**Background**

A university rehabilitation laboratory studies walking with people who have a spinal cord injury. It needs a powered lower-limb exoskeleton with a pair of forearm crutches. Its own workshop will assemble and maintain the machine. The pilot cannot move the legs but has good arms, and keeps the balance with the crutches.

**Goals**

- Carry a pilot of 100 kg, whose arms take up to a third of the total load.
- Sit, rise from a chair, stand, and walk in steps up to 500 mm long, with one leg swing in 1.2 s.
- Powered motion on each side: hip 95° forward and 15° back; knee 100° of bend at every length setting; ankle 20° toes down and 12° up; whole leg 12° outward and 5° inward.
- Run for 1 hour at 350 W average from a 48 V battery, with the supply kept below 60 V.
- No joint gives way when power fails.
- The pilot can stop the machine without letting go of a crutch, and a helper can stop it from behind. A helper can free one leg on purpose, but not by accident.

**Constraints**

- One machine a year. Parts and machining: about 40,000 euros.
- At most 55 kg with crutches.
- Standing and without crutches, at most 900 mm wide, for the laboratory's doors. Nothing above 1,500 mm.
- Pilots: 440 mm from hip to knee; 365 to 415 mm from knee to ankle; thigh about 145 mm and calf about 105 mm across. Pelvis depth varies by 25 mm.
- Crutch handles adjustable from 760 to 900 mm above the floor.
- A helper straps the seated pilot in from the front.
- Carry the laboratory's depth camera, 74 x 15 x 11 mm, looking at the ground ahead.
- Dry indoor use, 10 to 30 °C, several sessions a week.

The designer's answer:

## What the legs must carry

I allow 45.8 kg for the machine, so pilot and machine weigh 145.8 kg x 9.81 = 1,430 N. The arms take a third, which leaves about 950 N on one leg, or 476 N on each of two.

- **Rising:** with the trunk leant forward, the weight acts about 0.30 m behind the knee. 476 x 0.30 = 143 N m.
- **One leg, sideways:** the waist hinge is 80 mm from the middle. 950 x 0.08 = 76 N m, and more as the other leg swings.
- **Toe-off:** the plate's front edge is about 137 mm ahead of the ankle. 950 x 0.137 = 130 N m.
- **Swing:** 60° of knee bend in 0.6 s peaks at about 157°/s.
- **Step:** hip to ankle is 845 mm, so 17° each way gives about 500 mm.

## Two kinds of drive for eight joints

Hip and knee could use linear actuators. But the hip sweeps 129°, and a fixed lever keeps only cos 64.5° = 43% of its torque at the ends. They get rotary drives.

The same rotary drive at the ankle would put 2.8 kg of bought parts (reducer, motor, brake) on each shin. A gear motor with ball screw weighs 0.7 kg and is slim. At the waist, a 123 mm long rotary drive behind the hinge would take the backpack's place. So waist and ankle share one linear actuator body, with two lengths of tube and rod. Two designs, each made four times, also keep the cost down.

| Joint | Need | Available at the worst position | Brake holds there |
|---|---|---|---|
| Hip, knee | 143 N m | 170 N m peak, set by the reducer; 80 N m rated | 3.2 x 73 = 234 N m |
| Waist | 76 N m and more | 2,400 N x 90.5 mm = 217 N m | 210 N m |
| Ankle | 130 N m | 2,400 N x 61.5 mm = 148 N m, toes down | 143 N m |

The rotary motor gives 3.9 x 73 = 285 N m before losses, so its current must be limited to protect the reducer. Its speed is 2,400 / 73 = 33 rpm, or 197°/s. The reducer's own roller bearing carries the joint. Its tilting rating must still be asked of the maker: the knee's sees about 950 x 0.117 = 111 N m.

In the linear actuator, 0.22 N m x 3.7 at 90% gives 0.73 N m on a 4 mm lead, and with 90% in the screw about 1,030 N continuously. The 2,400 N peak needs 1.7 N m from a gearbox that allows 2. Two angular contact bearings take the thrust, one for each direction.

## A frame on the outside only

Rails on both sides of the leg would be stiffer, but only 96 mm lies between the inner shank spines. One 12 mm plate outside each thigh carries both rotary drives.

The heel's middle lies 94 mm inward of that plate: 950 x 0.094 = 89 N m sideways. At the windows, 87 mm of width remains and the stress is 43 MPa. Stiffness sets the thickness: even at full width the plate bends 1.7° between hip and knee, and 10 mm would give 2.9°.

At the waist hinge, hip torque and weight add up to 170 + 950 x 0.198 = 358 N m of tilt at the deepest pelvis setting. From this tilt, a 25 mm pin in two bushes 31.7 mm apart sees 11.3 kN on each, a mean of 39 MPa. The back plate bends under the same torque, so each waist rod ends in a Cardan knuckle.

## Fitting the pilot without slipping

The shank sets from 361 to 422 mm and the pelvis by 33 mm, each with four screws in slots. Friction alone would not hold the knee: 4 x 13 kN x 0.15 x 17 mm = 133 N m, against 170. Two lips in rebates therefore carry the torque, and the screws only hold the length.

A shorter shank brings the ankle actuator nearer the thigh. A stop cam moves with the lower link, so its ramp meets a dowel earlier as the shank gets shorter.

Three stiff hoops a cuff carry the limb from behind. Their bands close in front, where the helper stands.

Cuffs alone would leave trunk and feet loose. So two belts on the back plate hold waist and chest, and a strap holds each instep. All of them buckle in front. The waist belt lies 177 mm above the hip axis, just clear of the thigh cuffs when the pilot sits.

## Materials and processes for one machine

Injection moulds for eight large covers would use up the budget, so these are printed. Most frame plates and links serve either side.

| Pieces | Material | Process and what it asks |
|---|---|---|
| Thigh and back plates, hip and upper shank links | 7075-T6 | Laser-cut outline; seats, slots and rebates milled |
| Lower shank links, yokes, beam, foot brackets | 7075-T6 | Milled; inside corners have cutter radii |
| Drive and actuator housings, tubes | 6061-T6 | Turned; the motor housing's bores in one chucking |
| Rotor shafts, output flanges | 7075-T6 | Turned, then milled |
| Actuator rods | Stainless 303 | Turned; eye milled |
| Hinge and rod pins | 42CrMo4, nickel-plated | Turned from prehardened bar |
| Cuff hoops | 7075-T6 | Laser-cut, rolled |
| Covers, backpack, lid, spines, grips | PA12 | Nylon powder printing; 0.5 mm play in printed bores |
| Electronics chassis | 5052-H32 | Laser-cut, 3 mm |
| Crutch tubes | 6061-T6 | Sawn, drilled |

Reducers, motors, brakes, ball screws, bearings, servo drives, battery, computer, belts and foot straps are bought.

## Stopping, holding and letting go

Every drive has a spring-applied brake. The stop on the backpack lid cuts the drives' torque and closes the brakes; a second contact drops both supply relays. The pilot's latching stop lies under the right thumb on the crutch. It works by radio, and 0.1 s without a good message also drops the relays.

To free one leg's hip and knee, a helper holds a sprung key switch and a guarded button 270 mm away, which takes two hands. Braking energy goes into a 10 ohm resistor from 56.4 V.

No brake prevents a fall. So the pilot rises, stands, walks and sits down only under a safety line. It runs along a rail on the laboratory's ceiling, and a helper keeps it barely slack with a hoist. Rail, hoist and line are rated for 200 kg, against 155 kg for the pilot and a machine of 55 kg. It holds a walking vest on the pilot, since the belts must not bear a hanging body, and a sling through the back plate's upper windows. The rail's anchors in the ceiling must be proved before the pilot first rises. None of this gear is in the model, and the laboratory has yet to agree to it.

## Cables across moving joints

One trunk cable a leg feeds the hip, knee and ankle drives in turn. At hip and knee it hangs as a free loop between two strain relief bushings, about 290 and 240 mm long, and slides nowhere. The cord holes are slotted to the covers' rims, so finished cables with plugs go in. The camera sits in a hood on the right thigh cover, facing down and ahead.

## Building and servicing

1. Build the rotary drives and bolt two to each thigh plate; add flanges, encoders, stops and servo drives, then the cover.
2. Build the linear actuators; join the shank links, feet with their straps, ankle actuators, shank covers and cuffs.
3. Bolt shanks to thighs, then add thigh cuffs, arms and pelvis covers.
4. Join back plate, beam and yokes. Press in the waist pins to hang the legs, then hang the waist actuators.
5. Fit backpack, chassis, battery, cables and lid, then the two belts; build the crutches and test every stop.

Six screws free the lid and give access to the battery. The pelvis setting is reached through four plugged holes in each pelvis cover.

## Check against the brief

| Target | Verdict |
|---|---|
| 100 kg pilot | To be tested; the upper shank link at its slots sees 950 x 0.062 = 59 N m on about 700 mm³, 84 MPa. The back plate sees more: with both hips at their peak, 2 x 170 + 950 x 0.198 = 528 N m on about 1,480 mm³ beside its lower windows, 357 MPa, so its fatigue life must be worked out before release |
| Rising from a chair | To be tested; 143 of 170 N m, but only with the trunk leant forward |
| 500 mm step, 1.2 s swing | Range and speed suffice; gait to be tested |
| Hip, ankle, sideways motion | Met: 108/21°, 25/15°, and 15° out with about 7° in while the other leg stays still |
| Knee 100° at every length | **Missed when short:** 112° at 405 mm, 95° at 365 mm; 100° needs about 377 mm |
| 1 h at 350 W | Met: 480 Wh / 350 W = 1.4 h from a full pack, and 1.1 h once it has aged to 80% |
| Below 60 V | To be tested; at 60 V the resistor takes 60² / 10 = 360 W, and the drives' peak return must be worked out against that |
| Joints hold without power | Met on brake ratings for the cases above, with the arms still taking their third; **missed at the ankle**, where 143 N m leaves only 10% in hand and falls short of the 208 that toe-off asks without the arms. If the arms let go in rising, a machine of 55 kg asks 155 x 9.81 / 2 x 0.30 = 228 of each knee brake's 234 N m: under 3% in hand on an estimated lever, so to be tested at that torque, and the brake must grow if it slips |
| Stops and release | Provided; to be tested |
| 55 kg | To be weighed; estimate 45.8 kg |
| 900 mm wide, 1,500 mm high | Met: 784 mm, and 1,354 + 17 = 1,371 mm with the longest shank |
| Leg length, pelvis depth | Met: 440 mm from hip to knee, 361 to 422 mm below it; 33 mm |
| Limb widths | Met: 149 and 109 mm between pads |
| Crutch handles | Met: 726 to 946 mm in 20 mm steps |
| Strapping in from the front | Met: the cuffs' bands, the belts at waist and chest and the foot straps all close in front; their pressure on the pilot's skin is to be tested |
| Camera | Fits with 0.5 mm play; view to be tested |
| Dry indoor use, several sessions a week | Open fan vents suit dry rooms; heat and wear to be tested |
| 40,000 euros | Not costed; served by repeated drives, shared plates, printed covers and bought reducers. Quotes must be added up before anything is ordered |

These weak spots stay open. The slotted links twist at every step, the hip link most at its deepest setting; its stress and fatigue there are still to be worked out. A leg moved inward alone meets the other at about 7°, and both together at half that, so the controller must limit the sum of the two angles. The shank cuff's axis lies 32 mm inward of the thigh cuff's, which the soft bands must absorb; if a fitting shows pressure on the skin, the thigh cuff needs spacers. The machine has no balance control of its own, so it must never carry a pilot without the safety line.

## What to do next

Neither of these changes is in the model that follows. Both hold up its release.

1. **Ankle brake:** it must hold 155 x 9.81 x 0.137 = 208 N m, which toe-off asks without the arms if the machine reaches 55 kg, against 143 now. That is 3.4 kN on the rod and 2.2 N m at the screw, where gearbox and coupling allow 2. Both must grow with the brake, at the waist too, so that waist and ankle keep one actuator body. How much wider and longer that body gets has to be worked out.
2. **Short shanks:** lower the ankle actuator's top and recut the stop cam for 100° at 361 mm, the shortest setting. By how much has to be worked out with the larger parts of step 1 in place; it may cost ankle torque, which the new brake must then make up.

design.py (build123d, millimetres) builds the pieces and their assembly, and ends with product, the parts list, where each made piece names the folder of its shop programs. Its other words: bodies: what moves as one, the first standing still; joins: how the copies of a body hold; joints: a tree, each at 0 in the pose drawn; flexible: thin and springy; stops: copies that meet at the end of a range; loops: pins that close a linkage; couples: gears, screws, belts and cables; cables: drawn only; order: each copy with the way it comes from, and how far; show: about six seconds of the product at work; beside: lies by the product; carries: the load of its use; yearly: how many are made in a year; spec: the ratings, loads, sizes and flows of such a product; drives: what moves each axis; balances: it walks, flies, swims or balances. Part 1 of 5:

FILE: design.py
"""HERMES lower-limb exoskeleton: waist, hip, knee and ankle on each side, with two forearm crutches.

x runs to the pilot's left, y backward, z up. Plates of a leg are drawn with X backward, Y up and Z outward.
"""
from collections import defaultdict
from functools import cache, partial
from math import cos, radians, sin, sqrt, tan

from build123d import *


# ---- Skeleton
HIP_Z, THIGH, SHANK = 965, 440, 405
KNEE_Z = HIP_Z - THIGH
ANKLE_Y, ANKLE_Z = -30, KNEE_Z - SHANK
WAIST_X, WAIST_Y = 80, 165  # the waist hinge; its plane holds the beam and the waist actuators
THIGH_X, SHANK_X = 256, 206  # outer face of the thigh plate, middle of the lower shank link
PLATE = 12  # all leg plates and the back plate
BEAM_H = 50  # height of the beam, the arms and the hip link
RANGES = {"waist": (-10, 15), "hip": (-21, 108), "knee": (-2, 112), "ankle": (-25, 15)}
SIDES = {1: "left", -1: "right"}

# ---- Fasteners and fits
PITCH = {3: 0.5, 4: 0.7, 5: 0.8, 6: 1, 8: 1.25}
CLEAR = {3: 3.4, 4: 4.5, 5: 5.5, 6: 6.6, 8: 9}
COARSE_M4 = 4.8  # ISO 273 coarse, for the long hole patterns of printed pieces
HEAD = {3: 5.5, 4: 7, 5: 8.5, 6: 10, 8: 13}  # ISO 4762
KEY_SIZE = {3: 2.5, 4: 3, 5: 4, 6: 5, 8: 6}
BUTTON = {3: (5.7, 1.65, 2), 4: (7.6, 2.2, 2.5), 5: (9.5, 2.75, 3)}  # ISO 7380: head, height, key
SINK = 2.24  # ISO 10642: head over thread
E_CLIP = {8: (6, 12, 0.7), 15: (12, 23, 1.3)}  # DIN 6799 by pin: groove, outside, thickness
CIRCLIP_GROOVE, CIRCLIP_T, CIRCLIP_ROOM = 23.9, 1.2, 35  # DIN 471 for 25: groove, thickness, room to fit it
CIRCLIP_B, CIRCLIP_LUG, CIRCLIP_WIDE, CIRCLIP_GAP, CIRCLIP_HOLE = 3, 4.4, 4, 4.2, 2  # its width, and its lugs with their gap and holes
PIN_GROOVES = {**{pin: (groove, thick + 0.05) for pin, (groove, _, thick) in E_CLIP.items()}, 25: (CIRCLIP_GROOVE, CIRCLIP_T + 0.1)}  # diameter and width
RUN, PILOT, WIDE_PILOT = 0.03, 0.04, 0.1  # off a pin in its bush, off a spigot, off a spigot that enters a milled seat
BOND, TIGHT, BEARING_FIT = 0.05, 0.02, 0.01  # in a bonded seat, off the seat of a dowel, off the seat of a bearing
TAP_DEPTH = {3: 8, 4: 12, 5: 11.5, 8: 13.5}  # of blind threads
SUNK = {3: 3, 4: 4.5, 5: 5.3, 6: 6.3}  # depth of a counterbore
LEAD_IN, WASHER_T, DOWEL_D = 0.5, 1.6, 8
SPRING_DOWELS = {6: (1.2, 1.4), 8: (1.5, 1.8)}  # ISO 8752: wall and taper; they go into plain drilled holes, and give to the error of their pitch
WALL, PRINT_FIT, SEAM = 2.5, 0.5, 0.8  # printed covers; play in a printed bore; width and depth of a seam
INSERT_L, BOSS = 8, 10  # M4 heat-set insert and its boss

# ---- Rotary drive, along Z from the thigh plate's outer face
REDUCER_D, REDUCER_L, REDUCER_PILOT, OUTPUT_D, OUTPUT_BORE, OUTPUT_Z = 95, 34, 72, 62, 30, -8
REDUCER_RATIO = 73
BARREL_D, NECK_D, MOTOR_CASE_D, BRAKE_ROOM = 104, 88, 98, 72
BARREL_TOP, NECK, MOTOR_CASE_TOP, END_CAP_TOP, SENSOR_SEAT = 44, (51, 62), 99, 105, 114
BRAKE_Z, BRAKE_D, BRAKE_L = BARREL_TOP + 2, 71, 19
STATOR_D, STATOR_BORE, STACK, STATOR_Z, WINDING, ROTOR_BORE, AIR_GAP = 85, 63, 13, 74, 5.5, 51, 0.6
FRONT_BEARING, REAR_BEARING = (17, 26, 5), (12, 21, 5)  # 6803 and 6801
REAR_SEAT = REAR_BEARING[1] + 0.02  # the outer ring slides in, and retaining compound sets it there
WAVE_WASHER, WAVE_H = (17.6, 20.6, 0.25), 1.2  # takes up the length tolerances of the housings and preloads both bearings
SHAFT_D, SHAFT_BORE, SHAFT_ENDS, BRAKE_SEAT, BRAKE_FLAT = 16, 7.1, (8, SENSOR_SEAT - 3), 20, 9
KEY_W, KEY_L, KEY_Z, KEY_DEPTH = 5, 20, 21, 3  # DIN 6885 A
SENSOR_ROD_D, SENSOR_ROD = 6, (-14, SHAFT_ENDS[1])
ROD_MAGNET, MAGNET_POCKET, ROD_GUIDE = (4, 2.5), 2, (6, 11, 0.5)  # diameter and height; its depth in the rod; length, flange and wall
SENSOR_RING, RING_POLES = (10, 30, 3), 20  # as many poles as the motor has; they and the wide rim keep its field off the rod's sensor
SENSOR_D, BOARD_T, SENSOR_CAP_H = 50, 1.6, 7
FLANGE_D, FLANGE_FACE, FLANGE_T, FLANGE_SPIGOT, FLANGE_WEB = 104, -22, 9, 84, -17
LUG_R, LUG_HALF, KNEE_LUG = 63, 10, 30  # the stop lug, and its angle at the knee
KNEE_SPACER, SPACER_RECESS, NOTCH, NOTCH_W, LINK_RECESSES = 10, 2.4, 5, 9.5, ((FLANGE_SPIGOT, 3), (72, 8))
HUB_HOLES, HUB_HOLE_D, FLAT_L = (35, 6), 10, 13
BRAKE_LEAD, BRAKE_LEAD_Z, BRAKE_LEAD_HOLE, BRAKE_LEAD_SLOT = -45, sum(NECK) / 2, 5, 3  # its angle and height, and the keyhole through which it leaves
VENT_R, PHASE_ANGLES = 34, (60, 180, 300)


def circle_of(d, count, start=0):
    return [(d / 2 * cos(a), d / 2 * sin(a)) for a in (radians(start + 360 * k / count) for k in range(count))]


def polar(r, angle):
    return r * cos(radians(angle)), r * sin(radians(angle))


def mirrored(points):
    """The points and their twins at -X."""
    return [*points, *[(-p[0], *p[1:]) for p in reversed(points) if p[0]]]


REDUCER_SCREWS = circle_of(86, 8, 22.5)
OUTPUT_SCREWS = circle_of(48, 8, 22.5)
FLANGE_PCD = 94
FLANGE_HOLES = circle_of(FLANGE_PCD, 12, 15)
LINK_SCREWS = FLANGE_HOLES[1:-1]  # none where the link's arm leaves the disc
NECK_SCREWS = circle_of(80, 4)
BRAKE_SCREWS = circle_of(60, 3, 30)
END_CAP_SCREWS = circle_of(91.5, 8)
SENSOR_SCREWS = circle_of(42, 3, 90)

# ---- Linear actuator, along Z from its trunnions
STRUT_D, STRUT_TOP, STRUT_STEP, STRUT_CAP, TUBE_D, TUBE_BORE, ROD_D = 46, 114, -22, 4, 42, 32, 18
STRUT_THREAD, CAP_THREAD, NUT_THREAD = 38, 42, 17  # all with 1 mm pitch
TRUNNION_D, TRUNNION_L, TRUNNION_FLAT = 8, 18, 22
GEAR_WALL, GEAR_D, GEAR_TOP, GEAR_MOTOR_D, GEAR_MOTOR_TOP, GEAR_PILOT = (16, 21), 32, 47, 40, 94, 14
GEAR_BRAKE_D, GEAR_BRAKE_L = 32, 18  # on the motor's rear shaft
GEAR_SCREWS = circle_of(26, 4, 45)
LEAD_Z, LEAD_D, LEAD_SLOT = 100, 4, 6
THRUST_BEARING, CARTRIDGE_TOP, CARTRIDGE_L, CARTRIDGE_RIM = (8, 22, 7), -8, 16, 3  # two 708 angular contact bearings, back to back
SCREW_D, SCREW_LEAD, SCREW_END, NUT_Z, NUT_NOSE = 12, 4, -101, (-72, -56), 7
JOURNAL_D, JOURNAL_FLAT, JOURNAL_Z, COUPLING_L, LOCK_NUT_H = 6, 2.5, -0.3, 15.5, 6.5
STROKE_OUT = 20.5  # here the rod's collar meets its bush, with the nut still on the screw
BUFFER = (14, 30, 6)  # the waist's nut meets it 26 mm up, at 16 degrees of abduction
NOSE_L, NOSE_SEAM, WIPER, CAP_SLOT = 16, 3, (24, 4), 3
SEAM_BREAK = 0.2  # chamfer on both lips of the seam round an actuator's tube
WAIST_EYE, ANKLE_EYE, EYE_L = (14, 8.4, 8), (ROD_D, 13.6, 10), 14  # outside, width and seat of the bush
# The back plate bends under the hips' torque. So the waist's rod ends in a Cardan knuckle, which lets it pitch and floats 4.6 either way along the rod pin
KNUCKLE, KNUCKLE_ENDS, KNUCKLE_RISE, KNUCKLE_SWING, CROSS_PIN_D = (20, 14), (-9, 24), 17, 3, 6
KNUCKLE_GAP, KNUCKLE_FLOOR = WAIST_EYE[1] + 0.2, KNUCKLE_RISE - WAIST_EYE[0] / 2 - 0.7
STRUT_SWING = 5  # on its trunnions; the linkage uses 1 degree of this at the waist and 4 at the ankle
STRUT_X, WAIST_REACH, WAIST_TUBE_END = 174, 271, -168
HEEL_PIN, ANKLE_LEAN, ANKLE_REACH, ANKLE_TUBE_END = (42, 109), 12.5, 171, -122
ANKLE_TRUNNION = (HEEL_PIN[0] + ANKLE_REACH * sin(radians(ANKLE_LEAN)), HEEL_PIN[1] + ANKLE_REACH * cos(radians(ANKLE_LEAN)))
YOKE_H, YOKE_GAP, YOKE_EAR, YOKE_TIP, YOKE_THROAT, YOKE_CHEEK = 36, 46.2, 6, 14, 31, 9
FORK_W = 39.2  # over the arm plates and over the ankle fork: one rod pin serves both

# ---- Pelvis; heights from the hip axis
BACK_Y = 147  # front face of the back plate
BACK_HALF, BACK_FOOT = 122, 40
BEAM_T, ARM_T, ARM_END, CORNER_X = 20, 8, 207, 222
ARM_GAP = FORK_W - 2 * ARM_T
WAIST_PIN_D, ANKLE_PIN_D, ROD_PIN_D, PIN_PLAY = 25, 15, 8, 0.5  # the hinge pins are sized for the tilting moments of hip and foot
WAIST_BUSH, ANKLE_BUSH = (11.5, 35, 1.5), (12, 23, 1)  # ISO 3547: length, flange and wall
WAIST_SEAT, ANKLE_SEAT = WAIST_PIN_D + 2 * WAIST_BUSH[2], ANKLE_PIN_D + 2 * ANKLE_BUSH[2]
WAIST_PRESS = 0.06
BEAM_BORE = WAIST_PIN_D - RUN - WAIST_PRESS
PIN_SPANS = {WAIST_PIN_D: ARM_GAP + 2 * (WAIST_BUSH[0] - WAIST_BUSH[2]), ANKLE_PIN_D: FORK_W, ROD_PIN_D: FORK_W}  # what lies between head and clip
BEAM_SCREWS = mirrored([(24, 12), (24, -12)])
YOKE_SCREWS = [(110, WAIST_REACH - 10), (110, WAIST_REACH + 10)]
BEAM_DOWELS, YOKE_DOWELS = mirrored([(32, 0)]), [(96, WAIST_REACH - 11), (96, WAIST_REACH + 11)]  # they carry the waist's torque
PACK_SCREWS = [*mirrored([(104, 177), (88, 299)]), (0, 70)]
HARNESS_HOLES = [(0, z) for z in (108, 142, 177, 212, 252, 292, 331)] + mirrored([(36, 177), (60, 177), (104, 208), (104, 238), (60, 316), (92, 138), (71, 104), (50, 68)])  # those at 60 hold the belts, the others are spare
BELT_HEIGHTS, BELT_HOLES = (177, 316), (-60, 60)  # waist and chest; the lower one clears the thigh cuffs of a seated pilot
BELT, BELT_ROUND, BELT_GAP, BELT_BUCKLE = (330, 245, 40, 3), 85, 148, (26, 10, 38)  # width, depth, height and thickness; its corners; its opening in front; each half of its buckle
BELT_WASHER = (4.3, 12, 1)
SPACER_X, SPACER_W, SPACER_DOWEL_D = 130, 36, 6
SPACER_SCREWS = [(SPACER_X + x, z) for x in (-11, 11) for z in (-14, 14)]
SPACER_SUNK = 40 - FORK_W  # so that the screws end flush
CORNER_SCREW, CORNER_DOWELS = (198.5, 0), [(198.5, -16), (198.5, 16)]
CORNER_Y, TONGUE, TONGUE_BEVEL = (106, 206), 16, 6  # the bevel clears the rod beyond the waist's stop
HIP_LINK_END, HIP_SLOT, DEEPER = 208, (118, 198), 33  # the pelvis stands at its shallowest, and can be set this much deeper
HIP_LINK_SCREWS = [(y, z) for y in (HIP_SLOT[0], HIP_SLOT[1] - DEEPER) for z in (-11, 11)]
HIP_GUIDE_W, HIP_LIP, HIP_REBATE_START = 41, 3, 98  # two lips on the corner block run in rebates of the hip link and carry the hip's torque
KEY_HOLE, HOLE_PLUG = 13, (16.5, 1.5, 9.5)  # the cover has a plugged hole in line with each of the link's screws; the plug's head, its height, its depth
ARM_COVER_SCREWS = [(108, 0), (156, 0)]
ARM_COVER_H, ARM_SKIRT, ARM_COVER_X, ARM_COVER_Y = 66, 42, (196, 272), (89, 140.5, 192.5, 218)
ARM_CABLE_IN, ROD_SLOT = (108, -17), (46, 29)

# ---- Backpack; heights from the hip axis
PACK_HALF, PACK_Y, PACK_STEP_Y, PACK_Z, PACK_SLOPE = 126, (172, 385), 222, (-25, 370), 15
PACK_TAPER = ((44, 40), (PACK_HALF, 160))
PACK_REAR_TOP = PACK_Z[1] - (PACK_Y[1] - PACK_Y[0]) * tan(radians(PACK_SLOPE))
LID_T, LID_BULGE, PACK_SEAM_X = 3, 9, 116
LID_ROUND, LID_SLOTTED, LID_SLOT_L = mirrored([(119, -12), (119, 140)]), mirrored([(119, 295)]), 6  # the top screws stand in slots, which take up the shrinkage of lid and backpack
LID_SCREWS = LID_ROUND + LID_SLOTTED
CHASSIS_Y, CHASSIS_T, STANDOFF = 179, 3, 10
BATTERY, BATTERY_PLAY, BATTERY_PAD = (120, 150, 78), 0.8, (100, 36, 6)
BATTERY_Y = PACK_STEP_Y + WALL + 4  # the lid squeezes the pad by a third
POWER_BOARD, POWER_BOARD_Z, FUSE_AT = [(78, -45, 3), (95, -22, 3), (95, 45, 3)], 152, (22, -31)  # the corners of one half
POWER_BOARD_SCREWS = mirrored([(70, -40), (88, -4), (88, 40)]) + [(0, -40), (0, 40)]
DUMP, DUMP_Z, DUMP_HOLES, DUMP_LEADS = (50, 14, 15), 90, [(-19.85, -10.7), (19.85, 10.7)], 72  # the resistor that takes the braking energy
COMPUTER, COMPUTER_Z, COMPUTER_EARS = (100, 80, 48), 255, mirrored([(40, -45), (40, 45)])
THERMOSTAT_X, THERMOSTAT_PITCH, THERMOSTAT_EARS, THERMOSTAT_TABS = 8, 24, (0.1, 0.7), (6, 20)  # two screws draw its ears down, and so its cap onto the resistor
SOCKET_X, SOCKET_Y = 10, 19
SERVO, SERVO_HOLES, WAIST_SERVO = (44, 72, 22), ((0, -32), (0, 32)), (88, 240)
FAN, FAN_T, FAN_PITCH, FAN_Z = 80, 25, 71.5, 160
STOP_AT, CHARGE_AT, SWITCH_AT, RELEASE_KEY_AT = [(x, 275) for x in (78, 26, -26, -78)]
RELEASE_AT, RELEASE_GUARD = (85, 60), (26, 32, 10)  # it takes a second hand, 270 from the key, and lies deep in a collar: bore, outside, height
KEY_SWITCH_HOLE, KEY_SWITCH_NOTCH, KEY_SWITCH_DEPTH = 22.3, (3.2, 13), 38  # IEC 60947-5-1, 22 mm
PACK_TRUNK, PACK_LEAD, PACK_OUTLETS = (92, -11), (64, 360), ((30, 16), (22, 10))  # they pass the cables' plugs
PLUGS = {"battery": (0, -31), "left leg": (-54, -26), "right leg": (54, -26), "left waist": (-88, 13), "right waist": (88, 13), "computer": (20, 37), "fan": (-14, 37),
         "stop": (-30, 37), "release": (-46, 39), "switch": (48, -38), "charge": (59, -38), "dump": (-48, -38), "key": (3, 30), "thermostat": (3, 14)}

# ---- Thigh; from the hip axis
THIGH_HALF, KNEE_HALF, THIGH_END = 66, 76, -557
THIGH_COVER_SCREWS = mirrored([(57, -62), (58, -265), (66, -392), (53, -513)])
HIP_STOP_R, HIP_STOP_ANGLES = 59, (-35.5, 124)  # the hip's lug meets these dowels at -21.6 and 110.1 degrees, before the thigh can touch the pelvis cover
BLOCK, BLOCK_SCREW_PITCH = (20, 36), 22
BLOCK_H, LOW_BLOCK_H = 22, 13  # the rear one is low, so that the stop cam passes over it
BLOCKS = [(66, -THIGH), (-63.5, 10 - THIGH)]  # the knee's lug meets them at -2.4 and 112.7 degrees
THIGH_SERVOS = (-128, -309)
COVER_DEPTH, HIP_BOSS_DEPTH, KNEE_BOSS_DEPTH, RAMP_DEPTH, WING_RISE = 108, 131, 136, 123, 4
SHOULDER_Y, SHOULDER_Z = 48, (28, 72)  # the hip boss is squared off behind, where the cables enter
SLOT_LIPS = (25, 39.5)  # the cord slot meets the round wall at a slant, so both its lips are cut back to a land
HOOD = ((-70, -64), (-96, -94), (-114, -64))  # (Y, X) of the camera hood's root, tip and root
PRINT_LEAN = 20  # the thigh covers are longer than the printer's room, and are drawn as they lean in it
CAMERA = (74, 15, 11)
CLIPS, CLIP_T, CLIP_REACH = {8: (46, -112), 6: (-40, -258)}, 1.2, 8  # where each cable is held, by its diameter

# ---- Shank; from the knee axis
LINK_W, UPPER_END, SHANK_SLOT, LOWER_TOP = 48, 186, (88, 177), -123
SHORTER, LONGER = 44, 17  # the shank's length can be set from 361 to 422
SHANK_SCREWS = [(x, y) for x in (-10, 10) for y in (-SHANK_SLOT[0] - SHORTER, LONGER - SHANK_SLOT[1])]
LINK_T, LINK_RELIEF = 16, (-200, -285)  # the lower link's thickness, and the stretch that is milled down to a plate's for yoke and cuff
GUIDE_W, GUIDE_PLAY, REBATE_DEPTH, REBATE_START = 38, 0.1, 2.3, 72  # two lips on the lower link run in rebates of the upper one and carry the knee's torque
# A short shank brings the ankle's actuator nearer to the back of the thigh. So a cam under the screws of the length setting moves with the lower link, and its ramp meets
# a dowel in the thigh plate: at 112.2 degrees as drawn, and earlier with every millimetre, down to 93.5 at the shortest. Its tip leans in a slot of the knee spacer
CAM_T, CAM_W, CAM_PLAY, CAM_ENDS = 6, 36, 0.2, (30, 168)
CAM_ANGLE, CAM_MIDDLE, CAM_RAMP = 30, 67.4, (62, 116)  # the ramp's slope, where it crosses the link's middle, its two ends
CAM_PIN_D, CAM_PIN = 10, polar(70, 28)
ANKLE_HUB_D, ANKLE_HUB_W = 30, 2 * (ANKLE_BUSH[0] - ANKLE_BUSH[2])
ANKLE_YOKE_Y = ANKLE_TRUNNION[1] - KNEE_Z
ANKLE_YOKE_SCREWS, ANKLE_YOKE_DOWELS = [(0, ANKLE_YOKE_Y + y) for y in (-10, 10)], mirrored([(15, ANKLE_YOKE_Y)])
INNER_CHEEK = 4.5  # of the ankle yoke; it is thin, so that the cuff lies close to the link
CUFF_PLATE_SCREWS = mirrored([(15, -214), (15, -276)])
SHANK_COVER_SCREWS = {(0, -278): PLATE / 2, (-16, -371): LINK_T / 2}  # with the face that each boss stands on; both lie below the yoke
SHANK_COVER_HALF, SHANK_COVER_Y, SHANK_COVER_Z = 38, (-430, -187), (8.5, 63)
SHANK_SERVO = (-6, -326)

# ---- Strain relief bushings, by their cord. One grips each end of the loops that cross hip and knee.
# Each hole is slotted to its cover's rim: the cover goes over the finished cable, and the split bushing is then closed round it and snapped in
CORD_PLAY = 0.4
CORD_HOLES = {8: (14, 12.6, 3), 6: (12, 10.8, 2.4), 4: (8, 7.3, 1.6)}  # hole, across its flats, thickest panel
CORD_BUSHES = {8: (8, 17, 7.2, 18), 6: (6, 15, 6.4, 16), 4: (3.8, 11, 4.8, 12)}  # bore, head, its height, length
PELVIS_CORDS = {8: ((ARM_COVER_X[1], 140, -30), (1, 0, 0)), 4: ((ARM_COVER_X[1], 158, -30), (1, 0, 0))}  # place on the left cover, and the way out
THIGH_CORDS = {8: ((53, SHOULDER_Y, 42), (0, 1, 0)), 6: ((KNEE_HALF - 2, -484, 26), (1, 0, 0)), 4: ((53, SHOULDER_Y, 59), (0, 1, 0))}
SHANK_CORDS = {6: ((SHANK_COVER_HALF, -212, 25), (1, 0, 0)), 4: ((SHANK_COVER_HALF, -212, 42), (1, 0, 0))}
CAMERA_CORD = 4  # on the right leg only

# ---- Foot; from the floor under the knee axis
SOLE_T, FOOT_T, SIDE_T = 2, 12, 10
FOOT_TOP = SOLE_T + FOOT_T
FOOT_EDGE = SHANK_X + PLATE / 2
FORK_GAP, FORK_FLOOR = PLATE + 2.5, 98
HUB_GAP, HUB_GAP_END = 2 * ANKLE_BUSH[0] + PIN_PLAY, 28  # the fork is wider ahead of the rod's eye
BRACKET_SCREWS = [(-26, 31), (-2, 37), (8, 25), (-52, 37), (-62, 25)]
FOOT_SCREWS = [(y, SOLE_T + FOOT_T / 2) for y in (32, -8, -48, -84, -106)]
INSTEP_SCREWS, INSTEP_Y = FOOT_SCREWS[-2:], -95  # these two hold the foot strap as well, and have twins in the foot's inner edge
FOOT_INNER, FOOT_STRAP, FOOT_BUCKLE = 82, (38, 2, 84), (44, 30, 9)  # the flat on the inner edge; the strap's width, thickness and top
CELL, CELL_PITCH, FOOT_RIM = 10.5, 16, 6  # the honeycomb

# ---- Cuffs
# Three stiff hoops, each screwed to the frame through the outer spine, carry the limb from behind. A band lines each hoop and closes in front.
THIGH_CUFF_R, SHANK_CUFF_R, BAND_W, BAND_T, HOOP_T = 88, 68, 38, 2, 4
SPINE_W, SPINE_L, SPINE_BACK, SPINE_SEAT = 60, 222, 3, 5
SHORT_SPINE_L = 198  # the outer one at the shank ends above the ankle bone
BAND_AT, SPINE_SCREWS = (32, 113, 175), mirrored([(10, 62)])
SPINE_SLOTS, SPINE_HOLES, SPINE_SEAM = mirrored([(21, z) for z in (14, 50, 90, 128)]), mirrored([(10, 27), (10, 143)]), 152
HOOP_ENDS, HOOP_HOLES, HEAD_HOLE, BIT_HOLE = (162, 378), (-10, 10), 10.2, 6.6  # the driver reaches a hoop's screws through holes across from them
HOOP_SCREWS = [(0, at + z) for at in BAND_AT for z in HOOP_HOLES]
TAB_W, TAB_ROUND = 36, 15
BAND_ENDS, TAB_ENDS = (64, 420), (35, 150)  # degrees from the outer spine toward the front: the band is open, and the tab that is sewn to one end hooks onto the other
THIGH_SPINE_Z, SHANK_SPINE_Z = 656, 350  # the notched ends
THIGH_GUARD_T, CUFF_PLATE_T, CUFF_SPACER = 2, 5, 5
PAD, PAD_T, PAD_Z = (44, 160), 4, 22

# ---- Crutches; from the floor under the tube
CRUTCH_X, CRUTCH_Y = 538, 44
LOWER_TUBE, UPPER_TUBE = (22, 1.5, 10, 560), (25, 1.2, 238, 850)  # diameter, wall, from, to
CRUTCH_HOLES, CRUTCH_BUTTON, BUTTON_HOLE = range(280, 501, 20), 380, 6.1
GRIP_Z, HANDLE_Z, HANDLE_D, HANDLE_END_D, STEM_LEAN = 760, 846, 28, 34, 13
HANDLE_L, HANDLE_END_L = 128, 10  # 100 mm are free for the hand
STEM = [(20, 0, 15, 16), (60, 4, 13.5, 14), (95, 10, 13, 12), (118, 13, 13, 8), (160, 12, 8, 1.5)]  # its sections: height, how far back, half width, half depth
DECK, DECK_TILT, DECK_AT, DECK_DEPTH = (114, 88, 60), 18, (-38 - HANDLE_L, 893), 22  # width, length, rear width
DECK_SCREWS = mirrored([(47, -34), (32, 12)])
DECK_BOARD_Z = -11
DECK_BUTTONS, KEY_RIDGE_X, KEY_RIDGE = [(17, y) for y in (13, 24, 35)], 7, (2, 30, 5)  # a ridge parts the keys from the stop
THUMB_STOP_AT, THUMB_STOP, THUMB_STOP_ROOM = (-11, 27), (24, 20, 20), 22  # the pilot's latching mushroom: head, height, depth; the board's notch for it
KEYPAD, KEYPAD_Y = (52, 42, 5), 21  # the raised pad round them
SCREEN, SCREEN_AT = (60, 22, 4), (12, -20)
POUCH, POUCH_Y = (40, 30, 5), -16  # the cell
DECK_SLOT, DECK_PLUGS = (0, 5), {"screen": (-38, -18), "cell": (-40, -20), "stop": (-11, 11)}
SOCKET_L, PEG_D, PEG_L, PEG_AT, DECK_SUNK = 34, 6, 4, -9.5, 3.5  # a peg keeps the controller from turning on the handle
DECK_USB, DECK_SWITCH = (0, -37.4), (24, -38.6)

BOTTOM = (Align.CENTER, Align.CENTER, Align.MIN)
TOP = (Align.CENTER, Align.CENTER, Align.MAX)


# ======== Sketches and features that many pieces share

def outline(corners, plane=Plane.XY):
    """A closed sketch through corners (x, y) or (x, y, radius)."""
    with BuildSketch(plane) as sketch:
        Polygon(*[c[:2] for c in corners], align=None)
        for x, y, *radius in corners:
            if radius:
                fillet(sketch.vertices().sort_by_distance((x, y, 0))[0], radius[0])
    return sketch.sketch


def chamfered(profile):
    """The points of a turned profile whose corners are (r, z) or (r, z, chamfer)."""
    points = []
    for before, (r, z, *size), after in zip(profile[-1:] + profile, profile, profile[1:] + profile):
        here = Vector(r, z)
        ends = [here + (Vector(*end[:2]) - here).normalized() * size[0] for end in (before, after)] if size else [here]
        points += [(p.X, p.Y) for p in ends]
    return points


def section(profile):
    return outline(chamfered(profile), Plane.XZ)


def on(points, z, up=1):
    """Places for holes or screws on the face at z that looks up or down."""
    return [Location((p[0], p[1], z), (0 if up > 0 else 180, 0, 0)) for p in points]


def facing(point, way):
    return Location(Plane(point, z_dir=way))


def blind(places, d, depth):
    with Locations(*places):
        Cylinder(d / 2, depth, align=TOP, mode=Mode.SUBTRACT)


def tapped(places, m):
    """Blind tapped holes, drilled three pitches deeper than the thread."""
    blind(places, m, TAP_DEPTH[m])
    blind(places, round(m - PITCH[m], 1), TAP_DEPTH[m] + 3 * PITCH[m])


def through(points, d):
    with Locations(*points):
        Hole(d / 2)


def counterbored(places, m, depth=None, clear=None):
    with Locations(*places):
        CounterBoreHole((clear or CLEAR[m]) / 2, (HEAD[m] + 1) / 2, depth or SUNK[m])


def countersunk(places, m):
    with Locations(*places):
        CounterSinkHole(CLEAR[m] / 2, SINK * m / 2, counter_sink_angle=90)


def lead_in(part, d, size=LEAD_IN):
    """Chamfers both mouths of every bore of this diameter."""
    chamfer(part.edges().filter_by(GeomType.CIRCLE).filter_by(lambda e: abs(2 * e.radius - d) < 0.001), size)


# ======== Rotary drive

REDUCER_HOUSING = [
    (REDUCER_D / 2 + BOND, 0.2, LEAD_IN), (BARREL_D / 2, 0.2, LEAD_IN), (BARREL_D / 2, BARREL_TOP, LEAD_IN), ((BRAKE_ROOM - PILOT) / 2, BARREL_TOP),
    ((BRAKE_ROOM - PILOT) / 2, BRAKE_Z, LEAD_IN), ((FRONT_BEARING[1] - BEARING_FIT) / 2, BRAKE_Z, 0.3), ((FRONT_BEARING[1] - BEARING_FIT) / 2, BRAKE_Z - FRONT_BEARING[2]),
    (11.5, BRAKE_Z - FRONT_BEARING[2]), (11.5, REDUCER_L + 4), (34, REDUCER_L + 4), (34, REDUCER_L), (REDUCER_D / 2 + BOND, REDUCER_L)]
MOTOR_HOUSING = [
    (BRAKE_ROOM / 2, BARREL_TOP, LEAD_IN), (BARREL_D / 2, BARREL_TOP, LEAD_IN), (BARREL_D / 2, NECK[0]), (NECK_D / 2, NECK[0]), (NECK_D / 2, NECK[1]),
    (MOTOR_CASE_D / 2, NECK[1]), (MOTOR_CASE_D / 2, MOTOR_CASE_TOP, 0.3), ((STATOR_D + BOND) / 2, MOTOR_CASE_TOP, LEAD_IN), ((STATOR_D + BOND) / 2, STATOR_Z),
    (41.3, STATOR_Z), (41.3, STATOR_Z - WINDING - 1), (BRAKE_ROOM / 2, STATOR_Z - WINDING - 1)]
END_CAP = [
    (40, MOTOR_CASE_TOP - 2.5), (STATOR_D / 2, MOTOR_CASE_TOP - 2.5, LEAD_IN), (STATOR_D / 2, MOTOR_CASE_TOP), (MOTOR_CASE_D / 2, MOTOR_CASE_TOP, 0.3),
    (MOTOR_CASE_D / 2, END_CAP_TOP, 0.3), (SENSOR_D / 2, END_CAP_TOP), (SENSOR_D / 2, SENSOR_SEAT, 0.3), (17, SENSOR_SEAT), (17, END_CAP_TOP + 2), (8.5, END_CAP_TOP + 2),
    (8.5, MOTOR_CASE_TOP + REAR_BEARING[2] + WAVE_H), (REAR_SEAT / 2, MOTOR_CASE_TOP + REAR_BEARING[2] + WAVE_H), (REAR_SEAT / 2, MOTOR_CASE_TOP, 0.3), (40, MOTOR_CASE_TOP)]
ROTOR_SHAFT = [
    (SHAFT_BORE / 2, SHAFT_ENDS[0], 1), ((SHAFT_D - RUN) / 2, SHAFT_ENDS[0], LEAD_IN), ((SHAFT_D - RUN) / 2, REDUCER_L + 4), (FRONT_BEARING[0] / 2, REDUCER_L + 4, 0.3),
    (FRONT_BEARING[0] / 2, BRAKE_Z), ((BRAKE_SEAT - RUN) / 2, BRAKE_Z, 0.3), ((BRAKE_SEAT - RUN) / 2, STATOR_Z - 5), (27, STATOR_Z - 5, 0.3), (27, STATOR_Z - 2),
    ((ROTOR_BORE - BOND) / 2, STATOR_Z - 2), ((ROTOR_BORE - BOND) / 2, STATOR_Z + STACK - 1, LEAD_IN), (7.4, STATOR_Z + STACK - 1), (7.4, MOTOR_CASE_TOP),
    (REAR_BEARING[0] / 2, MOTOR_CASE_TOP), (REAR_BEARING[0] / 2, SHAFT_ENDS[1] - 3, 0.3), (5 - BOND / 2, SHAFT_ENDS[1] - 3), (5 - BOND / 2, SHAFT_ENDS[1], 0.3), (SHAFT_BORE / 2, SHAFT_ENDS[1], 0.3)]
OUTPUT_FLANGE = [
    (0, FLANGE_WEB), (38, FLANGE_WEB), (38, FLANGE_FACE - 2), ((FLANGE_SPIGOT - WIDE_PILOT) / 2, FLANGE_FACE - 2, LEAD_IN), ((FLANGE_SPIGOT - WIDE_PILOT) / 2, FLANGE_FACE),
    (LUG_R + 1, FLANGE_FACE), (LUG_R + 1, FLANGE_FACE + FLANGE_T), (OUTPUT_D / 2, FLANGE_FACE + FLANGE_T), (OUTPUT_D / 2, OUTPUT_Z, 0.3),
    ((OUTPUT_BORE - PILOT) / 2, OUTPUT_Z), ((OUTPUT_BORE - PILOT) / 2, OUTPUT_Z + 3, LEAD_IN), (0, OUTPUT_Z + 3)]
KNEE_RING = [
    (39, -2), ((FLANGE_SPIGOT - WIDE_PILOT) / 2, -2, LEAD_IN), ((FLANGE_SPIGOT - WIDE_PILOT) / 2, 0), (FLANGE_D / 2, 0, 0.3), (FLANGE_D / 2, KNEE_SPACER, 0.3),
    (FLANGE_SPIGOT / 2, KNEE_SPACER, LEAD_IN), (FLANGE_SPIGOT / 2, KNEE_SPACER - SPACER_RECESS), (39, KNEE_SPACER - SPACER_RECESS)]
ENCODER_ROD = [
    (0, SENSOR_ROD[0]), (SENSOR_ROD_D / 2, SENSOR_ROD[0], LEAD_IN), (SENSOR_ROD_D / 2, SENSOR_ROD[1], LEAD_IN), ((ROD_MAGNET[0] + 2 * BOND) / 2, SENSOR_ROD[1]),
    ((ROD_MAGNET[0] + 2 * BOND) / 2, SENSOR_ROD[1] - MAGNET_POCKET), (0, SENSOR_ROD[1] - MAGNET_POCKET)]


def make_reducer_housing():
    with BuildPart() as housing:
        revolve(section(REDUCER_HOUSING), Axis.Z)
        through(REDUCER_SCREWS, 5)
        through(BRAKE_SCREWS, 3)
        counterbored(on(NECK_SCREWS, REDUCER_L, -1), 4)
    return housing.part


def make_motor_housing():
    with BuildPart() as housing:
        revolve(section(MOTOR_HOUSING), Axis.Z)
        tapped(on(NECK_SCREWS, BARREL_TOP, -1), 4)
        tapped(on(END_CAP_SCREWS, MOTOR_CASE_TOP), 3)
        blind([Rot(0, 0, BRAKE_LEAD) * facing((NECK_D / 2, 0, BRAKE_LEAD_Z), (1, 0, 0))], BRAKE_LEAD_HOLE, 10)
        with Locations(Rot(0, 0, BRAKE_LEAD) * Pos(0, 0, BRAKE_LEAD_Z)):  # open to the mouth, so that the housing comes down over the brake's lead
            Box(BARREL_D, BRAKE_LEAD_SLOT, BRAKE_LEAD_Z, align=(Align.MIN, Align.CENTER, Align.MAX), mode=Mode.SUBTRACT)
    return housing.part


def make_end_cap():
    with BuildPart() as cap:
        revolve(section(END_CAP), Axis.Z)
        through(END_CAP_SCREWS, CLEAR[3])
        tapped(on(SENSOR_SCREWS, SENSOR_SEAT), 3)
        with BuildSketch(Plane.XY.offset(END_CAP_TOP)):  # vents; three of them pass the phase leads
            with PolarLocations(VENT_R, 12):
                SlotOverall(13, 7, rotation=90)
        extrude(amount=MOTOR_CASE_TOP - END_CAP_TOP, mode=Mode.SUBTRACT)
    return cap.part


def upright_slot(plane, z, length, width):
    with BuildSketch(plane) as slot:
        with Locations((0, z)):
            SlotOverall(length, width, rotation=90)
    return slot.sketch


def keyway():
    return upright_slot(Plane.YZ.offset(SHAFT_D / 2 - KEY_DEPTH), KEY_Z, KEY_L, KEY_W)


def make_rotor_shaft():
    with BuildPart() as shaft:
        revolve(section(ROTOR_SHAFT), Axis.Z)
        extrude(keyway(), amount=KEY_W, mode=Mode.SUBTRACT)
        with Locations((BRAKE_FLAT, 0, BRAKE_Z)):  # drives the brake disc
            Box(2, BRAKE_SEAT, FLAT_L, align=(Align.MIN, Align.CENTER, Align.MIN), mode=Mode.SUBTRACT)
        through(circle_of(*HUB_HOLES), HUB_HOLE_D)
    return shaft.part


def flange_outline():
    with BuildSketch() as sketch:
        Polygon((0, 0), polar(2 * LUG_R, -LUG_HALF), polar(2 * LUG_R, LUG_HALF), align=None)
        Circle(LUG_R, mode=Mode.INTERSECT)
        Circle(FLANGE_D / 2)
        fillet([v for v in sketch.vertices() if 0 < v.X < FLANGE_D / 2 and abs(v.Y) > 1], 3.5)
    return sketch.sketch


def make_output_flange():
    with BuildPart() as flange:
        revolve(section(OUTPUT_FLANGE), Axis.Z)
        extrude(flange_outline(), amount=2 * FLANGE_FACE, mode=Mode.INTERSECT)
        through(OUTPUT_SCREWS, CLEAR[6])
        through(FLANGE_HOLES, 5)
        blind(on([(0, 0)], OUTPUT_Z + 3), SENSOR_ROD_D + BOND, OUTPUT_Z + 3 - SENSOR_ROD[0])
    return flange.part


def make_knee_spacer():
    with BuildPart() as spacer:
        revolve(section(KNEE_RING), Axis.Z)
        through(LINK_SCREWS, CLEAR[5])
        with Locations((0, 0, CAM_T + CAM_PLAY)):  # guides the stop cam
            Box(FLANGE_D, CAM_W + CAM_PLAY, KNEE_SPACER, align=(Align.MIN, Align.CENTER, Align.MAX), mode=Mode.SUBTRACT)
    return spacer.part


def make_encoder_rod():
    """Carries the output's angle through the hollow shaft to the encoder board; its magnet lies in a pocket."""
    with BuildPart() as rod:
        revolve(section(ENCODER_ROD), Axis.Z)
    return rod.part


def make_encoder_board():
    with BuildPart() as board:
        Cylinder(SENSOR_D / 2, BOARD_T, align=BOTTOM)
        through(SENSOR_SCREWS, 3.2)
    return board.part


def make_encoder_cap():
    with BuildPart() as cap:
        Cylinder(SENSOR_D / 2, SENSOR_CAP_H, align=BOTTOM)
        fillet(cap.edges().sort_by(Axis.Z)[-1], 1)
        Cylinder(17, SENSOR_CAP_H - 1.5, align=BOTTOM, mode=Mode.SUBTRACT)
        Box(18, SENSOR_D, SENSOR_CAP_H - 1.5, align=(Align.CENTER, Align.MAX, Align.MIN), mode=Mode.SUBTRACT)  # the plug's way in
        counterbored(on(SENSOR_SCREWS, SENSOR_CAP_H), 3)
    return cap.part


def make_reducer_case():
    with BuildPart() as case:
        revolve(section([(OUTPUT_D / 2 + 0.2, -5), ((REDUCER_PILOT - RUN) / 2, -5, LEAD_IN), ((REDUCER_PILOT - RUN) / 2, 0), (REDUCER_D / 2, 0, LEAD_IN),
                         (REDUCER_D / 2, REDUCER_L, LEAD_IN), (OUTPUT_D / 2 + 0.2, REDUCER_L)]), Axis.Z)
        through(REDUCER_SCREWS, CLEAR[5])
    return case.part


def make_reducer_output():
    with BuildPart() as output:
        revolve(section([(OUTPUT_BORE / 2, OUTPUT_Z, LEAD_IN), (OUTPUT_D / 2, OUTPUT_Z, LEAD_IN), (OUTPUT_D / 2, REDUCER_L), (OUTPUT_BORE / 2, REDUCER_L)]), Axis.Z)
        blind(on(OUTPUT_SCREWS, OUTPUT_Z, -1), 6, 14)
    return output.part


def make_reducer_input():
    with BuildPart() as shaft:
        revolve(section([(SHAFT_D / 2, 2), (OUTPUT_BORE / 2 - 0.1, 2), (OUTPUT_BORE / 2 - 0.1, REDUCER_L), (SHAFT_D / 2, REDUCER_L, LEAD_IN)]), Axis.Z)
        Box(SHAFT_D / 2 + 2.3, KEY_W, REDUCER_L, align=(Align.MIN, Align.CENTER, Align.MIN), mode=Mode.SUBTRACT)
    return shaft.part


def make_stator_stack():
    with BuildPart() as stack:
        Cylinder(STATOR_D / 2, STACK, align=BOTTOM)
        Hole(STATOR_BORE / 2)
        with PolarLocations(STATOR_BORE / 2, 18):
            Box(2.4, 1.2, STACK, align=BOTTOM, mode=Mode.SUBTRACT)
    return stack.part


def make_stator_windings():
    outer, inner = STATOR_D / 2 - 2.2, STATOR_BORE / 2 + 1.3
    with BuildPart() as windings:
        revolve(section([(inner, -WINDING, 1.5), (outer, -WINDING, 1.5), (outer, 0), (inner, 0)]), Axis.Z)
        revolve(section([(inner, STACK), (outer, STACK), (outer, STACK + WINDING, 1), (inner, STACK + WINDING, 1)]), Axis.Z)
        with Locations(*on([polar(VENT_R + 1.5, a) for a in PHASE_ANGLES], STACK + WINDING)):
            Cylinder(1, 17, align=BOTTOM)
    return windings.part


def make_motor_rotor():
    with BuildPart() as rotor:
        with Locations((0, 0, -2)):
            Cylinder(STATOR_BORE / 2 - AIR_GAP, STACK + 4, align=BOTTOM)
            with PolarLocations(STATOR_BORE / 2 - AIR_GAP, RING_POLES):
                Box(5, 0.5, STACK + 4, align=BOTTOM, mode=Mode.SUBTRACT)
        Hole(ROTOR_BORE / 2)
    return rotor.part


def make_brake_body():
    with BuildPart() as body:
        revolve(section([(15.5, 0), (BRAKE_D / 2, 0), (BRAKE_D / 2, BRAKE_L, LEAD_IN), (15.5, BRAKE_L), (15.5, 5.1), (26.5, 5.1), (26.5, 1.9), (15.5, 1.9)]), Axis.Z)
        through(BRAKE_SCREWS, CLEAR[3])
    return body.part


def make_brake_disc():
    with BuildPart() as disc:
        revolve(section([(0, 2), (26, 2), (26, 5), (15, 5), (15, 11), (0, 11)]), Axis.Z)
        extrude(flatted(BRAKE_SEAT, BRAKE_FLAT + RUN), amount=BRAKE_L, mode=Mode.SUBTRACT)
        chamfer(disc.faces().sort_by(Axis.Z)[-1].inner_wires()[0].edges(), 1)
    return disc.part


def flatted(d, flat, plane=Plane.XY):
    """A round with a flat toward +X."""
    with BuildSketch(plane) as sketch:
        Circle(d / 2)
        with Locations((flat, 0)):
            Rectangle(d, d, align=(Align.MIN, Align.CENTER), mode=Mode.SUBTRACT)
    return sketch.sketch


# ======== Linear actuator

CARTRIDGE_SEAT = CARTRIDGE_TOP - CARTRIDGE_RIM  # the tube's end clamps the cartridge's rim here
STRUT_HOUSING = [
    (STRUT_THREAD / 2, STRUT_STEP), (STRUT_D / 2, STRUT_STEP, LEAD_IN), (STRUT_D / 2, STRUT_TOP, 0.3), (CAP_THREAD / 2, STRUT_TOP), (CAP_THREAD / 2, STRUT_TOP - 9),
    (20.46, STRUT_TOP - 9), (20.46, GEAR_TOP - 1), (16.5, GEAR_TOP - 1), (16.5, GEAR_WALL[1]), (GEAR_PILOT / 2, GEAR_WALL[1]), (GEAR_PILOT / 2, GEAR_WALL[0]),
    (10.5, GEAR_WALL[0]), (10.5, CARTRIDGE_TOP), (STRUT_THREAD / 2, CARTRIDGE_TOP)]
BRAKE_RECESS = (GEAR_BRAKE_D + 2, GEAR_MOTOR_TOP + GEAR_BRAKE_L + 1)
STRUT_LID = [
    (0, BRAKE_RECESS[1]), (BRAKE_RECESS[0] / 2, BRAKE_RECESS[1]), (BRAKE_RECESS[0] / 2, STRUT_TOP - 6, LEAD_IN),
    (CAP_THREAD / 2, STRUT_TOP - 6, 0.7), (CAP_THREAD / 2, STRUT_TOP - 2), (CAP_THREAD / 2 - 0.8, STRUT_TOP - 2), (CAP_THREAD / 2 - 0.8, STRUT_TOP),
    (STRUT_D / 2, STRUT_TOP), (STRUT_D / 2, STRUT_TOP + STRUT_CAP, 0.8), (0, STRUT_TOP + STRUT_CAP)]
CARTRIDGE = [
    ((THRUST_BEARING[1] - BEARING_FIT) / 2, CARTRIDGE_TOP - CARTRIDGE_L, 0.3), ((TUBE_BORE - PILOT) / 2, CARTRIDGE_TOP - CARTRIDGE_L, LEAD_IN), ((TUBE_BORE - PILOT) / 2, CARTRIDGE_SEAT),
    (18.2, CARTRIDGE_SEAT), (18.2, CARTRIDGE_TOP, 0.3), ((THRUST_BEARING[1] - BEARING_FIT) / 2, CARTRIDGE_TOP, 0.3), ((THRUST_BEARING[1] - BEARING_FIT) / 2, CARTRIDGE_TOP - THRUST_BEARING[2]),
    (9.5, CARTRIDGE_TOP - THRUST_BEARING[2]), (9.5, CARTRIDGE_TOP - CARTRIDGE_L + THRUST_BEARING[2]), ((THRUST_BEARING[1] - BEARING_FIT) / 2, CARTRIDGE_TOP - CARTRIDGE_L + THRUST_BEARING[2])]
NUT_SOCKET = (NUT_Z[0], NUT_Z[0] - NUT_NOSE - 2.5)


def tube_profile(end):
    shoulder = STRUT_STEP - 0.3
    seam = [(TUBE_D / 2, end + NOSE_SEAM, SEAM_BREAK), (TUBE_D / 2 - SEAM, end + NOSE_SEAM), (TUBE_D / 2 - SEAM, end + NOSE_SEAM + SEAM), (TUBE_D / 2, end + NOSE_SEAM + SEAM, SEAM_BREAK)]
    return [(WIPER[0] / 2, end, 0.3), (TUBE_D / 2, end, 1), *seam, (TUBE_D / 2, shoulder, 0.3), (STRUT_THREAD / 2 - 0.8, shoulder), (STRUT_THREAD / 2 - 0.8, shoulder + 2.5),
            (STRUT_THREAD / 2, shoulder + 2.5), (STRUT_THREAD / 2, CARTRIDGE_SEAT, 0.7), (TUBE_BORE / 2, CARTRIDGE_SEAT, 0.3), (TUBE_BORE / 2, end + NOSE_L),
            (ROD_D / 2 + 1, end + NOSE_L), (ROD_D / 2 + 1, end + WIPER[1]), (WIPER[0] / 2, end + WIPER[1])]


def rod_profile(reach, tube_end, eye):
    r, head, bore_end, stop = (ROD_D - PILOT) / 2, NUT_SOCKET[1] - 3, -138, tube_end + NOSE_L + 1 + STROKE_OUT
    collar = [(r, stop), (11, stop, 0.3), (11, head)] if stop < head else [(r, head)]
    end = min(r, eye[0] / 2)
    neck = [(end, EYE_L - reach), (r, EYE_L - reach, 1)] if end < r else []
    return [(0, -reach - end - 0.5), (end, -reach - end - 0.5), *neck, *collar, (12.5, head, LEAD_IN), (12.5, NUT_Z[0], LEAD_IN), (NUT_THREAD / 2, NUT_Z[0]), (NUT_THREAD / 2, NUT_SOCKET[1]),
            (6.5, NUT_SOCKET[1]), (6.5, bore_end), (0, bore_end - 2.4)]


def trunnion_flat(way):
    """The bush's flange slides in along it."""
    return upright_slot(Plane.XZ.offset(-way * TRUNNION_FLAT), STRUT_STEP, 16 - 2 * STRUT_STEP, 16)


def lead_slot():
    return upright_slot(Plane.YZ, STRUT_TOP, 2 * (STRUT_TOP - LEAD_Z) + LEAD_SLOT, LEAD_SLOT)


def make_actuator_housing():
    with BuildPart() as housing:
        revolve(section(STRUT_HOUSING), Axis.Z)
        for way in (1, -1):
            extrude(trunnion_flat(way), amount=-2 * way, mode=Mode.SUBTRACT)
        through([facing((0, 0, 0), (0, 1, 0))], TRUNNION_D - TIGHT)
        blind(on(GEAR_SCREWS, CARTRIDGE_TOP, -1), 6, GEAR_WALL[0] - CARTRIDGE_TOP)
        blind(on(GEAR_SCREWS, GEAR_WALL[0], -1), CLEAR[3], GEAR_WALL[1] - GEAR_WALL[0])
        extrude(lead_slot(), amount=STRUT_D, mode=Mode.SUBTRACT)
    return housing.part

def make_actuator_cap():
    with BuildPart() as cap:
        revolve(section(STRUT_LID), Axis.Z)
        with BuildSketch(Plane.XY.offset(STRUT_TOP + STRUT_CAP)):  # for the spanner
            with GridLocations(16, 0, 2, 1):
                SlotOverall(18, 4, rotation=90)
        extrude(amount=-CAP_SLOT, mode=Mode.SUBTRACT)
    return cap.part


def make_bearing_cartridge():
    with BuildPart() as cartridge:
        revolve(section(CARTRIDGE), Axis.Z)
    return cartridge.part


def strut_tube(end):
    with BuildPart() as tube:
        revolve(section(tube_profile(end)), Axis.Z)
    return tube.part


def make_waist_tube():
    return strut_tube(WAIST_TUBE_END)


def make_ankle_tube():
    return strut_tube(ANKLE_TUBE_END)


def strut_rod(reach, tube_end, eye):
    d, wide, seat = eye
    with BuildPart() as rod:
        revolve(section(rod_profile(reach, tube_end, eye)), Axis.Z)
        for way in (1, -1):
            with Locations((0, way * (wide + ROD_D) / 2, EYE_L - reach)):
                Box(ROD_D, ROD_D, 2 * ROD_D, align=TOP, mode=Mode.SUBTRACT)
        with BuildSketch(Plane.XZ):  # rounds the eye
            with Locations((0, -reach)):
                Rectangle(2 * ROD_D, ROD_D, align=(Align.CENTER, Align.MAX))
                Circle(d / 2 + 0.2, mode=Mode.SUBTRACT)
        extrude(amount=ROD_D, both=True, mode=Mode.SUBTRACT)
        through([facing((0, 0, -reach), (0, 1, 0))], seat)
    return rod.part


def make_waist_rod():
    return strut_rod(WAIST_REACH - KNUCKLE_RISE, WAIST_TUBE_END, WAIST_EYE)


def make_ankle_rod():
    return strut_rod(ANKLE_REACH, ANKLE_TUBE_END, ANKLE_EYE)


def knuckle_plan():
    return outline(mirrored([(KNUCKLE[0] / 2, KNUCKLE_ENDS[0], 4), (KNUCKLE[0] / 2, KNUCKLE_ENDS[1], 2)]), Plane.XZ)


def make_waist_knuckle():
    """Drawn from the rod pin, which lies along Y; the cross pin above it lies along X."""
    deep, top = KNUCKLE[1], KNUCKLE_ENDS[1]
    with BuildPart() as knuckle:
        extrude(knuckle_plan(), amount=deep / 2, both=True)
        with Locations((0, 0, KNUCKLE_FLOOR)):
            Box(KNUCKLE_GAP, deep, top, align=BOTTOM, mode=Mode.SUBTRACT)
        through([facing((0, 0, 0), (0, 1, 0))], ROD_PIN_D + 2)
        through([facing((0, 0, KNUCKLE_RISE), (1, 0, 0))], CROSS_PIN_D - TIGHT)
    return knuckle.part


def yoke_ears():
    """The corners of a yoke's fork in plan, from one ear's outside round to the other's."""
    inner, outer = YOKE_GAP / 2, YOKE_GAP / 2 + YOKE_EAR
    return [(-28, -outer, 16), (YOKE_TIP, -outer), (YOKE_TIP, -inner), (-YOKE_THROAT, -inner, 20), (-YOKE_THROAT, inner, 20), (YOKE_TIP, inner), (YOKE_TIP, outer), (-28, outer, 16)]


def finish_ears():
    with BuildSketch(Plane.XZ) as corners:
        with Locations((YOKE_TIP - YOKE_H / 2, 0)):
            Rectangle(YOKE_H, 2 * YOKE_H, align=(Align.MIN, Align.CENTER))
            Circle(YOKE_H / 2, mode=Mode.SUBTRACT)
    extrude(corners.sketch, amount=YOKE_GAP, both=True, mode=Mode.SUBTRACT)
    through([facing((0, 0, 0), (0, 1, 0))], TRUNNION_D + 2)


YOKE_SEAT = (BACK_HALF - STRUT_X, YOKE_DOWELS[0][0] - 7 - STRUT_X, WAIST_Y - BACK_Y - PLATE)  # the back plate's edge, the foot's end, its half thickness


def waist_yoke_plan():
    edge, foot, half = YOKE_SEAT
    return outline([(foot, half), (foot, -half), (edge, -half), (edge, -half - 9), (-42, -half - 9, 9), *yoke_ears(), (-45, half, 9)])


def make_waist_yoke():
    with BuildPart() as yoke:
        extrude(waist_yoke_plan(), amount=YOKE_H / 2, both=True)
        finish_ears()
        for holes, d in ((YOKE_SCREWS, 6), (YOKE_DOWELS, DOWEL_D)):
            through([facing((x - STRUT_X, 0, z - WAIST_REACH), (0, 1, 0)) for x, z in holes], d)
    return yoke.part


def ankle_yoke_plan():
    """Y points inward. The outer cheek lies on the link, and the inner one has the play."""
    front, edge, gap = 2 - LINK_W / 2 - ANKLE_TRUNNION[0], LINK_W / 2 - ANKLE_TRUNNION[0], PLATE / 2 + 0.3
    inner, outer = PLATE / 2 + INNER_CHEEK, PLATE / 2 + YOKE_CHEEK
    return outline([(front, inner), (front, gap), (edge + 7, gap, 6), (edge + 7, -PLATE / 2, 6), (front, -PLATE / 2), (front, -outer), (-46, -outer, 9), *yoke_ears(), (-50, inner, 9)])


def make_ankle_yoke():
    outer = PLATE / 2 + YOKE_CHEEK
    with BuildPart() as yoke:
        extrude(ankle_yoke_plan(), amount=YOKE_H / 2, both=True)
        finish_ears()
        blind([facing((x - ANKLE_TRUNNION[0], -outer, y - ANKLE_YOKE_Y), (0, -1, 0)) for x, y in ANKLE_YOKE_SCREWS], CLEAR[6], outer)
        through([facing((x - ANKLE_TRUNNION[0], 0, 0), (0, 1, 0)) for x, _ in ANKLE_YOKE_DOWELS], DOWEL_D)
    return yoke.part


def pin_profile(d):
    """A headed pin across a fork, with the groove of its clip."""
    groove, wide = PIN_GROOVES[d]
    r, seat = (d - RUN) / 2, -PIN_SPANS[d] - PIN_PLAY
    return [(0, seat - wide - 2.5), (r, seat - wide - 2.5, 0.8), (r, seat - wide), (groove / 2, seat - wide), (groove / 2, seat), (r, seat), (r, 0), (d / 2 + 2, 0), (d / 2 + 2, 2.5, LEAD_IN), (0, 2.5)]


def fork_pin(d):
    with BuildPart() as pin:
        revolve(section(pin_profile(d)), Axis.Z)
    return pin.part


def make_waist_pin():
    return fork_pin(WAIST_PIN_D)


def make_ankle_pin():
    return fork_pin(ANKLE_PIN_D)


def make_rod_pin():
    return fork_pin(ROD_PIN_D)


def make_gear_motor():
    with BuildPart() as case:
        revolve(section([(JOURNAL_D / 2 + 0.02, GEAR_WALL[1] - 3), ((GEAR_PILOT - RUN) / 2, GEAR_WALL[1] - 3, 0.3), ((GEAR_PILOT - RUN) / 2, GEAR_WALL[1]), (GEAR_D / 2, GEAR_WALL[1]),
                         (GEAR_D / 2, GEAR_TOP), (GEAR_MOTOR_D / 2, GEAR_TOP, LEAD_IN), (GEAR_MOTOR_D / 2, GEAR_MOTOR_TOP, LEAD_IN),
                         (0, GEAR_MOTOR_TOP), (0, GEAR_WALL[1] + 12), (JOURNAL_D / 2 + 0.02, GEAR_WALL[1] + 12)]), Axis.Z)
        blind(on(GEAR_SCREWS, GEAR_WALL[1], -1), 3, 7)
    return case.part


def make_gear_motor_brake():
    with BuildPart() as brake:
        with Locations((0, 0, GEAR_MOTOR_TOP)):
            Cylinder(GEAR_BRAKE_D / 2, GEAR_BRAKE_L, align=BOTTOM)
        chamfer(brake.edges().sort_by(Axis.Z)[-1], 1)
    return brake.part


def make_gear_motor_shaft():
    with BuildPart() as shaft:
        extrude(flatted(JOURNAL_D, JOURNAL_FLAT, Plane.XY.offset(GEAR_WALL[0] - 8)), amount=8)
        with Locations((0, 0, GEAR_WALL[0])):
            Cylinder(JOURNAL_D / 2, 17, align=BOTTOM)
    return shaft.part


def make_gear_motor_lead():
    with BuildPart() as lead:
        with Locations(facing((GEAR_BRAKE_D / 2, 0, LEAD_Z), (1, 0, 0))):
            Cylinder(LEAD_D / 2, 48, align=BOTTOM)
            Cylinder(LEAD_SLOT / 2 - 0.1, 12, align=BOTTOM)  # moulded sleeve
        with Locations((72, 0, LEAD_Z)):
            Box(20, 11, 13)
        chamfer(lead.faces().sort_by(Axis.X)[-1].edges(), 2)
    return lead.part


def make_coupling():
    with BuildPart() as coupling:
        with Locations((0, 0, JOURNAL_Z + 0.3)):
            Cylinder(8, COUPLING_L, align=BOTTOM)
        chamfer(coupling.edges().filter_by(GeomType.CIRCLE), LEAD_IN)
        for z, depth in ((JOURNAL_Z + 0.3, 7.3), (JOURNAL_Z + 0.3 + COUPLING_L, -7.7)):
            extrude(flatted(JOURNAL_D + RUN, JOURNAL_FLAT + RUN, Plane.XY.offset(z)), amount=depth, mode=Mode.SUBTRACT)
    return coupling.part


def make_ball_screw():
    shoulder, journal = CARTRIDGE_TOP - CARTRIDGE_L, THRUST_BEARING[0] / 2
    with BuildPart() as screw:
        revolve(section([(0, SCREW_END), (SCREW_D / 2, SCREW_END, 1), (SCREW_D / 2, shoulder), (journal, shoulder), (journal, JOURNAL_Z), (0, JOURNAL_Z)]), Axis.Z)
        extrude(flatted(JOURNAL_D, JOURNAL_FLAT, Plane.XY.offset(JOURNAL_Z)), amount=7.3)
    return screw.part


def make_ball_nut():
    with BuildPart() as nut:
        revolve(section([(SCREW_D / 2, NUT_Z[0] - NUT_NOSE), (NUT_THREAD / 2, NUT_Z[0] - NUT_NOSE, LEAD_IN), (NUT_THREAD / 2, NUT_Z[0]), (12, NUT_Z[0], LEAD_IN), (12, NUT_Z[1], LEAD_IN), (SCREW_D / 2, NUT_Z[1])]), Axis.Z)
    return nut.part
